Subject: Soft bending fingers for college robotics benches

Good morning,

I buy teaching equipment for a regional authority with eleven technical colleges. Our robotics course needs a soft pneumatic bending finger: a single finger that curls when filled with air and straightens by itself when vented. We expect to order 100 a year.

Students hold it in one hand, without a stand, and hook it under round objects of about 40 mm across and up to 30 g. It should curl through at least 140 degrees at no more than 0.9 bar, within one second. It must be soft wherever it touches the object. Vented, the part that bends should be at most 60 mm long, 20 mm wide and 20 mm high, because it reaches into our existing sample boxes. The whole thing, air line included, should weigh no more than 15 g.

The colleges already have 12 ml syringes with male Luer lock tips to ISO 80369-7 (6% taper), and small pumps with the same tips and relief valves set to 0.9 bar. The finger must connect to both. A syringe pushed home against a blocked finger may give 1 bar, and the finger must survive that. The connection should be at least 90 mm from the finger along the line, so that the syringe stays clear of the holding hand. Use is indoors at room temperature, and we ask for 2,000 full curls, about one school year.

We buy by open tender at a fixed price. The aim is 70 euros each, with tooling spread over the first year's order. The flexible line and its connection must be replaceable with goods from the open market, since colleges can't wait for a new tender when one is trodden on.

I understand that you are a small general workshop working in short runs, with one person on bench assembly and no budget for more than one simple set of tooling.

Kind regards,
Marta Lindqvist
Equipment procurement

---

The finger has to do two things that pull against each other. It must be soft enough to curl 140° on 0.9 bar, and strong enough to take 1 bar when a student blocks it and pushes the syringe home. I aim for about 155° a little below 0.9 bar, because rubber varies from batch to batch.

The lifting load is small. Held tip down, the finger makes a hook. Round a 40 mm object it needs about 120° of curl, and 30 g (0.3 N) hanging 20 mm from the base puts about 6 N mm on the root. The blocked finger at 1 bar is the case that sizes the parts.

**Where the stretch goes**

The simplest soft finger is a plain rubber tube with one thick side. Curling by 140° (2.44 rad), a roof 14 mm above the middle of the base must grow by 2.44 × 14 = 34 mm. Even over the full 60 mm that the boxes allow, the whole roof stretches by 57%, and the tube also swells sideways unless it is wound with thread. Winding 100 fingers by hand is not work for one person at a fixed price.

So I cut the crest side into separate chambers. The walls facing each other across each fold swell, meet and push the chambers apart, while the roofs hardly need to stretch. The base keeps most of its length and acts as the hinge.

The number of folds follows from wall travel and room for air. With five folds, 155° is 31° each, and halfway up the facing walls the gap opens by 0.541 × 8.6 = 4.65 mm. Starting 1 mm apart, each wall must swell 2.8 mm to stay in touch. With three folds it would be 4.4 mm. Eight folds between the same end chambers would have a pitch of 33.2 / 7 = 4.7 mm. Taking off a 2.4 mm valley and two 1.5 mm walls leaves nothing for air at the sides. Five folds and six chambers at 8.3 mm pitch leave 4.3 mm of air in the middle of the width and about 3 mm at the sides.

The base is 3 mm thick and the facing walls 1.5 mm, so for equal width the base is eight times as stiff in bending. Fabric in the base would stop its stretch better, but it is one more thing to lay up by hand. I leave it out and accept some stretch.

Under each fold the height adds up from the base: 3 mm of flexure, a 2 mm air passage and a 1.2 mm floor, which puts the valley floor at 6.2 mm. A 1.8 mm haunch ties the base to the side walls and holds the folds down. The body is 16 mm wide and 15.5 mm high.

**What the air can push**

The air space is 13.6 mm wide and 11 mm high, or 146 mm² after the haunches and corner rounds. Its centre lies 7.1 mm above the middle of the base. At 1 bar the thrust is 14.6 N and the moment 104 N mm, before the rubber takes its share. There is no motor, gear or bearing besides the chambers and the base.

I estimate 155° of free curl at 0.84 bar and nearly 170° at 0.9. About 0.65 bar brings the finger round a 40 mm object. The 0.25 bar left to the relief setting adds 0.025 × 146 × 7.1 = 26 N mm, less the rubber's share, against 6 N mm of load.

Those pressures hold for silicone of 45 Shore A. Printing the finger in flexible polyurethane would avoid a mould, but at 85 Shore A that is about six times as stiff. The same curl would then need some 5 bar.

**Getting the inside out**

Our printers don't run silicone, so the finger is cast. The usual cheap way is to cast an open top and a flat base and glue them. With the haunches, that seam would have a land 3 mm wide along each side. At 1 bar it would carry only 0.1 × 10 / (2 × 3) = 0.17 MPa on average, but the air would peel it at its inner edge on every curl. Instead I cast the body in one piece round a lost core, printed in water-soluble PVA.

One two-part aluminium mould does it, split on the plane of the curl. The valleys suit this: they are 2.4 mm wide at the sides and 1 mm in the middle, so the blades that form them draw out. The mould is cut 2.5% oversize for shrinkage, to be corrected from the first casting.

The core leaves through a slot 7 × 4 mm in the tip wall. The chambers have no ribs and the passages are nearly as wide as the chambers, so water reaches everything. A 13 mm square pad of 1.5 mm silicone sheet, cut by laser, then closes the slot. It sits in a recess 0.5 mm deep with 0.2 mm for adhesive all round. Air pushes on it with only 2.5 N through the slot.

The rubber stretches most at the edges of the passages, so these are rounded to 0.8 mm. I estimate 120% there at 155° and 160% at 1 bar, against at least 200% at break.

**Holding something soft**

A hand that squeezed the body would stop it curling, so the student holds a rigid inlet tube, 4.5 mm across. It leaves the domed root wall 4.8 mm above the base, leaning 25° toward it. The solid rubber there is about 7 mm deep along the tube and buries a 7.5 mm flange, which anchors it.

If the tip is blocked at 1 bar while the finger is straight, it pushes with at most 104 / 41 = 2.5 N. At the far end of the grip, 71 mm away, that is 180 N mm. The tube with its 1.6 mm bore has a section modulus of 8.8 mm³, so it sees 20 MPa, a third of polycarbonate's yield stress of about 60 MPa. The 2.6 mm neck of the hose barb would see about 120 MPa and fail. That is why 20 mm of full-size shank stands between finger and barb. Brass would also be strong enough, but it adds about 3.3 g, more than a fifth of the 15 g allowed.

The bore is ample. Twelve millilitres in one second through 2.0 mm² is 6 m/s, which costs far less than 1 kPa in the tube.

The hose is bought soft PVC, 4.5 × 2.5 mm and 84 mm long. It stretches over the tube's 3.3 mm barb and over that of a bought female Luer lock connector. Both pull off by hand and can be replaced. A relief valve on every finger adds cost, and the colleges' pumps already have one, but a syringe has none.

**On the bench**

The tube is turned, primed and set into the core. Both go into the mould, and the silicone is injected and cured. After trimming, the core is dissolved and the body flushed, dried and weighed, which shows up a blocked chamber. The pad is bonded and left for 24 hours, then hose and connector are pushed on. Each finger is inflated under water for leaks and cycled 20 times before it ships.

**Against the letter**

- Curl of 140° at 0.9 bar: to be tested; I expect nearly 170°, and about 165° from one full stroke of the 12 ml syringe.
- Within one second: to be tested; the bore doesn't limit it. A pump may have to give as much air as the syringe, 12 ml in that second or 0.7 litres a minute, so I have to ask the buyer for the pumps' flow.
- 40 mm object of 30 g: to be tested.
- Straightens when vented: to be tested; it is cast straight, so that is its rest shape.
- Soft at the object: met; the only rigid part in the body is the tube's end, inside the root. Outside, a 40 mm object lying against the base clears the shank by about 2 mm, even right at the root.
- 60 × 20 × 20 mm: met, at 54 × 16 × 15.5 mm including dome and pad.
- 15 g: open. I estimate 12 g without the relief valve, which leaves 3 g for it; to be weighed on the first finger.
- Luer lock to ISO 80369-7: met by the bought connector.
- Connection 90 mm away: met, at 114 mm from the dome to the connector's mouth.
- Replaceable line and connection: met.
- Indoors at room temperature: met; the hose minds heat most, and soft PVC takes about 60 °C.
- Surviving 1 bar, and 2,000 curls: to be tested. I expect the passage edges to tear first.
- 70 euros: not costed. Mould, cores, bought parts, bench hours and relief valve must be added up for 100 fingers before I offer a price. The single mould and the bought hose and connector serve it; the relief valve works against it.

I accept some weak spots. The finger is held by its tube alone, and I expect the root to give about 10° on it at 0.9 bar with the tip held. Nothing but the rubber resists side bending and twist. A shut line holds the curl, but it drifts slowly because silicone lets air through. The worst is a miss that I can't accept: a larger syringe also fits the connector, and above about 1.3 bar the chambers would balloon and could burst in a student's face. Before any finger goes to a college, the inlet tube, still plain in the model below, must get a relief valve beyond the grip, where no hand covers its outlet, that opens above 0.9 bar and holds the finger to the 1 bar it is sized for, however fast a large syringe is pushed. Which valve does that has to be tested, and the tube has to be made longer to carry it, since the grip takes up the whole shank.

design.py (build123d, millimetres) builds the pieces and their assembly, and ends with product, the parts list, where each made piece names the folder of its shop programs. Its other words: bodies: what moves as one, the first standing still; joins: how the copies of a body hold; joints: a tree, each at 0 in the pose drawn; flexible: thin and springy; order: each copy with the way it comes from, and how far; show: about six seconds of the product at work; stands: false if it is held, hung or bolted down; mounted: what a wall, door or bench holds; tube: a soft hose that may be pinched shut; flexes: a piece that bends as the hinge; yearly: how many are made in a year; spec: the ratings, loads, sizes and flows of such a product; drives: what moves each axis; tools: tool points with their payload.

FILE: design.py
"""Soft pneumatic bending finger: six air chambers on a smooth base, in one piece of silicone, with its air line."""
import functools

from build123d import *


# Only the air curls the finger and swells its walls, so it is drawn as it leaves the mould, vented and straight

# The finger lies along -X from the rim of its root wall, with its base on z = 0
WIDTH = 16
HEIGHT = 15.5
EDGE_R = 1  # along the finger
RIM_R = 0.6  # round the folds and the end walls

# Six chambers and five folds
PITCH = 8.3
END_CHAMBER = 7.7  # from an end fold to the rim of its end wall
FOLDS = [-END_CHAMBER - k * PITCH for k in range(5)]
LENGTH = END_CHAMBER - FOLDS[-1]

# A fold is a round-bottomed valley, narrowest in the middle of the width, where its two walls meet as they swell
FLOOR = 6.2  # above the base
GAP_IN_MIDDLE = 1  # when vented
GAP_AT_SIDE = 2.4  # when vented
GAP_AT_CREST = 3  # when vented
SHOULDER = 10  # above this the chambers taper to their crests
RUN_OUT = 0.2  # of the valley and the dome, past the finger's faces

# The root wall's dome: how far it stands out at the base, at half height and at the crest
DOME_IN_MIDDLE = (1, 4.3, 1.2)
DOME_AT_SIDE = (0, 0.3, 0)

BASE_WALL = 3  # the flexure: it bends and hardly stretches
FACING_WALL = 1.5
FLOOR_WALL = 1.2  # under a fold; it leaves a passage 2 high
SIDE_WALL = 1.2
ROOF_WALL = 1.5
ROOT_WALL = 2.5  # behind the solid dome
TIP_WALL = 2
HAUNCH = 1.8  # between base and side walls; it holds the folds down against the pressure
ROOM_R = 1  # along the finger
ROOM_RIM_R = 0.8  # round the facing walls; it blunts the passages' edges, where the rubber stretches most

# Inlet: a rigid tube, by which the finger is held. It is primed and cast into the root wall, where its flange takes the finger's moment
TUBE_D = 4.5
TUBE_BORE = 1.6
TUBE_OUT = 20  # from the dome to the hose; the hand grips this shank, clear of the barb's neck
TUBE_IN = 8.5  # from the dome into the root chamber
INLET_AT = (3.8, 0, 4.8)  # on the dome
INLET_LEAN = 25  # toward the base
FLANGE_D = 7.5
FLANGE_AT = 3  # under the dome
FLANGE_THICK = 1.2
FLANGE_EDGE = 0.3  # chamfered, so that it doesn't cut the rubber
LEAD_IN = 0.5
TAIL_NECK_D = 2.6  # of the barb for the hose
TAIL_NOSE_D = 2.5

# Tip: the opening through which the core is washed out, and the pad of sheet silicone that closes it
OPENING_WIDE = 7
OPENING_HIGH = 4
PAD = 13
PAD_R = 3.5
PAD_THICK = 1.5
PAD_SEAT = 0.5  # the depth of the recess that locates it
BOND = 0.2  # adhesive round the pad

# Supply hose, as it hangs
HOSE_D = 4.5
HOSE_BORE = 2.5
HOSE_LEAD = 7.5
HOSE_BEND_R = 110
HOSE_BEND = 24
HOSE_TAIL = 30

# Hose barbs for 3/32 inch tubing
BARB_D = 3.3
BARB_NOSE_D = 2.2
BARB_BORE = 1.6
BARB_LENGTH = 6
BARB_CONE = 3

# Female Luer lock to ISO 80369-7, for a syringe or a pump's line
LUER_MOUTH = 4.27
LUER_TAPER = 0.06
LUER_DEPTH = 8
LUER_HUB_D = 6.5
LUER_LENGTH = 10
LUG_SPAN = 7.8
LUG_WIDE = 3
LUG_THICK = 1
GRIP_FLATS = 7
GRIP_LENGTH = 4

RISE = 15  # of the straight finger, toward its tip
FULL_CURL = 155  # degrees toward the base
MOST_CURL = 170  # where the supply's limit ends it
MOST_BAR = 1  # only with the tip held and the syringe pushed home

# Frames on the finger, with z pointing out of it
INLET = Pos(INLET_AT) * Rot(0, 90 + INLET_LEAN, 0)
TIP = Pos(-LENGTH, 0, HEIGHT / 2) * Rot(0, -90, 0)
# The hose's far end, in the hose's frame
HOSE_END = Pos(HOSE_BEND_R, 0, HOSE_LEAD) * Rot(0, HOSE_BEND, 0) * Pos(-HOSE_BEND_R, 0, HOSE_TAIL)


def across(at_side, in_middle):
    """The three planes of a loft across the width, each with its size."""
    side = WIDTH / 2 + RUN_OUT
    return [(Plane.XZ.offset(-side), at_side), (Plane.XZ, in_middle), (Plane.XZ.offset(side), at_side)]


def valley(facing=0, under=0):
    """The space between two chambers, with the given walls beside and under it."""
    top, mouth, bottom = HEIGHT + RUN_OUT, GAP_AT_CREST / 2 + facing, FLOOR - under
    with BuildPart() as space:
        for plane, gap in across(GAP_AT_SIDE, GAP_IN_MIDDLE):
            half = gap / 2 + facing
            with BuildSketch(plane):
                with BuildLine():
                    ThreePointArc((-half, bottom + half), (0, bottom), (half, bottom + half))
                    for way in (-1, 1):
                        Line((way * half, bottom + half), (way * half, SHOULDER))
                        TangentArc((way * half, SHOULDER), (way * mouth, top), tangent=(0, 1))
                    Line((-mouth, top), (mouth, top))
                make_face()
        loft()
    return space.part


def before_dome():
    """What lies in front of the root wall."""
    low, high = -RUN_OUT, HEIGHT + RUN_OUT
    with BuildPart() as space:
        for plane, (at_base, at_half, at_crest) in across(DOME_AT_SIDE, DOME_IN_MIDDLE):
            with BuildSketch(plane):
                with BuildLine():
                    ThreePointArc((at_base, low), (at_half, HEIGHT / 2), (at_crest, high))
                    Polyline((at_crest, high), (HEIGHT, high), (HEIGHT, low), (at_base, low))
                make_face()
        loft()
    return space.part


@functools.cache
def finger_skin():
    """The finger's outside: a bar, less the five valleys and what lies before its dome."""
    fold, front = valley(), before_dome()
    with BuildPart() as skin:
        with BuildSketch(Plane.YZ.offset(-LENGTH)):
            RectangleRounded(WIDTH, HEIGHT, EDGE_R, align=(Align.CENTER, Align.MIN))
        extrude(amount=LENGTH + HEIGHT / 2)
        fillet(skin.faces().sort_by(Axis.X)[0].edges(), RIM_R)
        add(front, mode=Mode.SUBTRACT)
        fillet(skin.edges(Select.NEW), RIM_R)
        with Locations([(x, 0) for x in FOLDS]):
            add(fold, mode=Mode.SUBTRACT)
        fillet(skin.edges(Select.NEW), RIM_R)
    return skin.part


@functools.cache
def finger_room():
    """Its air space: six plain cavities on one channel that runs under the folds"""
    half, ceiling = WIDTH / 2 - SIDE_WALL, HEIGHT - ROOF_WALL
    corners = [(half - HAUNCH, BASE_WALL), (half, BASE_WALL + HAUNCH), (half, ceiling)]
    fold = valley(FACING_WALL, FLOOR_WALL)
    with BuildPart() as room:
        with BuildSketch(Plane.YZ.offset(TIP_WALL - LENGTH)) as section:
            Polygon(*corners, *[(-y, z) for y, z in reversed(corners)], align=None)
            fillet(section.vertices(), ROOM_R)
        extrude(amount=LENGTH - TIP_WALL - ROOT_WALL)
        fillet(room.faces().filter_by(Axis.X).edges(), ROOM_RIM_R)
        with Locations([(x, 0) for x in FOLDS]):
            add(fold, mode=Mode.SUBTRACT)
        fillet(room.edges(Select.NEW), ROOM_RIM_R)
    return room.part


def tube_skin():
    """The inlet tube's outside, along z from the dome: its end in the chamber, the flange, the shank and the hose barb."""
    end = TUBE_OUT + BARB_LENGTH
    with BuildPart() as skin:
        with BuildSketch(Plane.XZ):
            Polygon((0, -TUBE_IN), (TUBE_D / 2, -TUBE_IN), (TUBE_D / 2, TUBE_OUT), (TAIL_NECK_D / 2, TUBE_OUT),
                    (TAIL_NECK_D / 2, end - BARB_CONE), (BARB_D / 2, end - BARB_CONE), (TAIL_NOSE_D / 2, end), (0, end), align=None)
        revolve(axis=Axis.Z)
        chamfer(skin.faces().sort_by(Axis.Z)[0].edges(), LEAD_IN)
        with BuildSketch(Plane.XY.offset(-FLANGE_AT)):
            Circle(FLANGE_D / 2)
        extrude(amount=-FLANGE_THICK)
        chamfer(skin.edges().filter_by(GeomType.CIRCLE).group_by(SortBy.RADIUS)[-1], FLANGE_EDGE)
    return skin.part


def tip_opening(reach):
    """The opening in the tip wall and the pad's recess, run on outward by reach."""
    with BuildPart() as opening:
        with BuildSketch(Plane.XY.offset(-TIP_WALL)):
            SlotOverall(OPENING_WIDE, OPENING_HIGH, rotation=90)
        extrude(amount=TIP_WALL)
        with BuildSketch(Plane.XY.offset(-PAD_SEAT)):
            RectangleRounded(PAD + 2 * BOND, PAD + 2 * BOND, PAD_R + BOND)
        extrude(amount=PAD_SEAT + reach)
    return TIP * opening.part


def barb():
    """A hose barb along z, from its shoulder."""
    neck = BARB_LENGTH - BARB_CONE
    with BuildPart() as tail:
        with BuildSketch(Plane.XZ):
            Polygon((0, 0), (HOSE_BORE / 2, 0), (HOSE_BORE / 2, neck), (BARB_D / 2, neck), (BARB_NOSE_D / 2, BARB_LENGTH), (0, BARB_LENGTH), align=None)
        revolve(axis=Axis.Z)
    return tail.part


def make_finger():
    skin, hollows = finger_skin(), [finger_room(), INLET * tube_skin(), tip_opening(TIP_WALL)]
    with BuildPart() as finger:
        add(skin)
        for hollow in hollows:
            add(hollow, mode=Mode.SUBTRACT)
    return finger.part


def make_tip_plug():
    with BuildPart() as plug:
        with BuildSketch():
            RectangleRounded(PAD, PAD, PAD_R)
        extrude(amount=PAD_THICK)
    return plug.part


def make_inlet_tube():
    skin = tube_skin()
    with BuildPart() as tube:
        add(skin)
        Hole(TUBE_BORE / 2)
    return tube.part


def make_supply_hose():
    with BuildPart() as hose:
        with BuildLine(Plane.XZ) as path:
            lead = Line((0, 0), (0, HOSE_LEAD))
            bend = JernArc(lead @ 1, lead % 1, HOSE_BEND_R, -HOSE_BEND)
            Line(bend @ 1, bend @ 1 + (bend % 1) * HOSE_TAIL)
        with BuildSketch():
            Circle(HOSE_D / 2)
            Circle(HOSE_BORE / 2, mode=Mode.SUBTRACT)
        sweep(path=path.line)
    return hose.part


def make_luer_connector():
    tail = barb()
    with BuildPart() as luer:
        with BuildSketch(Plane.XY.offset(LUER_LENGTH)):
            Circle(LUG_SPAN / 2)
            Rectangle(LUG_SPAN, LUG_WIDE, mode=Mode.INTERSECT)
        extrude(amount=-LUG_THICK)
        Cylinder(LUER_HUB_D / 2, LUER_LENGTH, align=(Align.CENTER, Align.CENTER, Align.MIN))
        with BuildSketch():
            RegularPolygon(GRIP_FLATS / 2, 6, major_radius=False)
        extrude(amount=GRIP_LENGTH)
        add(tail, rotation=(180, 0, 0))
        with Locations((0, 0, LUER_LENGTH - LUER_DEPTH / 2)):
            Cone((LUER_MOUTH - LUER_TAPER * LUER_DEPTH) / 2, LUER_MOUTH / 2, LUER_DEPTH, mode=Mode.SUBTRACT)
        Hole(BARB_BORE / 2)
    return luer.part


# Places, from the finger outward along the air line; the connector's lower lug is the lowest point
RAISED = Rot(0, RISE, 0)
HOSE_ON_TUBE = Pos(0, 0, TUBE_OUT)
LOWEST = RAISED * INLET * HOSE_ON_TUBE * HOSE_END * Pos(LUG_SPAN / 2, 0, LUER_LENGTH)
FINGER = Pos(0, 0, -LOWEST.position.Z) * RAISED
TUBE = FINGER * INLET
HOSE = TUBE * HOSE_ON_TUBE
LUER = HOSE * HOSE_END

if __name__ == "__main__":
    assembly = Compound(children=[
        FINGER * make_finger(),  # Finger-1
        FINGER * TIP * Pos(0, 0, -PAD_SEAT) * make_tip_plug(),  # Tip plug-1
        TUBE * make_inlet_tube(),  # Inlet tube-1
        HOSE * make_supply_hose(),  # Supply hose-1
        LUER * make_luer_connector(),  # Luer connector-1
    ])


def point(frame, x=0, z=0):
    return list((frame * Pos(x, 0, z)).position)


def outward(frame):
    return list(Plane(frame).z_dir)


# Supply: a 12 ml syringe on the Luer connector, or a pump with a vent valve and a relief valve set to 0.9 bar; there are no electrics.
# The air runs through hose and tube into the root chamber, and under the folds to the tip. Vented, the finger springs straight.
# Free, it curls 90 degrees at 0.5 bar, 155 at 0.84 and nearly 170 at 0.9; the syringe's whole stroke gives 165.
# With its tip held, it presses with 0.9 N (0.04 N m) at 0.65 bar and 1.5 N (0.06 N m) at 0.9, and its root gives 10 degrees on the tube.
# The chambers would balloon above 1.3 bar, which takes three times the air that the syringe holds.
product = {
    "name": "Soft pneumatic bending finger",
    "yearly": 100,
    "pieces": {
        "Finger": {"folder": "finger", "material": "silicone", "finish": "#f7f4ed rubber"},  # 45 Shore A
        "Tip plug": {"folder": "tip_plug", "material": "silicone", "finish": "#f7f4ed rubber"},
        "Inlet tube": {"folder": "inlet_tube", "material": "PC", "finish": "#e4e0da plastic"},
        "Supply hose": {"bought": "clear soft PVC air hose 4.5 x 2.5", "material": "PVC", "finish": "clear", "grams": 1.2, "tube": HOSE_D, "flexible": True},
        "Luer connector": {"bought": "female Luer lock to 3/32 inch hose barb, ISO 80369-7, PP", "material": "PP", "finish": "white plastic", "grams": 0.3},
    },
    "bodies": {
        "air line": ["Inlet tube-1", "Supply hose-1", "Luer connector-1"],
        "finger": ["Finger-1", "Tip plug-1"],
    },
    "joins": [
        ["Tip plug-1", "Finger-1", "glue"],  # RTV silicone adhesive
        ["Finger-1", "Inlet tube-1", "overmould"],
        ["Inlet tube-1", "Supply hose-1", "press"],
        ["Luer connector-1", "Supply hose-1", "press"],
    ],
    "joints": [{"name": "curl", "type": "hinge", "on": "air line", "moves": "finger", "at": point(FINGER, x=-LENGTH / 2),
                "axis": [0, -1, 0], "range": [0, MOST_CURL], "flexes": "Finger-1"}],
    "drives": [{"joint": "curl", "by": ["Inlet tube-1", "Finger-1"], "rated": 0.04, "peak": 0.06, "speed": 200}],
    "tools": [{"on": "Finger-1", "at": point(FINGER, x=-LENGTH), "payload_kg": 0.03}],
    "order": [
        {"put": ["Inlet tube-1"]},
        {"put": ["Finger-1"], "from": outward(TUBE * Rot(180, 0, 0)), "travel": 2 * TUBE_IN},  # it is cast round the tube
        {"put": ["Tip plug-1"], "from": outward(FINGER * TIP), "travel": 2 * TIP_WALL},
        {"put": ["Supply hose-1"], "from": outward(HOSE), "travel": 2 * BARB_LENGTH},
        {"put": ["Luer connector-1"], "from": outward(LUER), "travel": 2 * BARB_LENGTH},
    ],
    "show": [
        {"move": {"curl": FULL_CURL}, "seconds": 2},  # the air curls it
        {"move": {"curl": 0}, "seconds": 1.2},  # vented, it springs straight
        {"move": {"curl": 100}, "seconds": 1.6},  # a wider grip
        {"move": {"curl": 0}, "seconds": 1.2},
    ],
    "stands": False,
    "mounted": ["Inlet tube-1"],  # a hand holds it by its tube, and nothing is bolted down
    "spec": {
        "grams": 12,
        "loads": [{"in": "Finger-1", "bar": MOST_BAR}],
        # There is no outlet: the passage ends in the closed tip chamber, and the air leaves by the way it came
        "flows": [{"of": "air", "bar": MOST_BAR, "in": point(LUER, z=LUER_LENGTH - 1), "out": point(FINGER * TIP, z=-TIP_WALL - 1.5), "bore": 1.5}],
    },
}
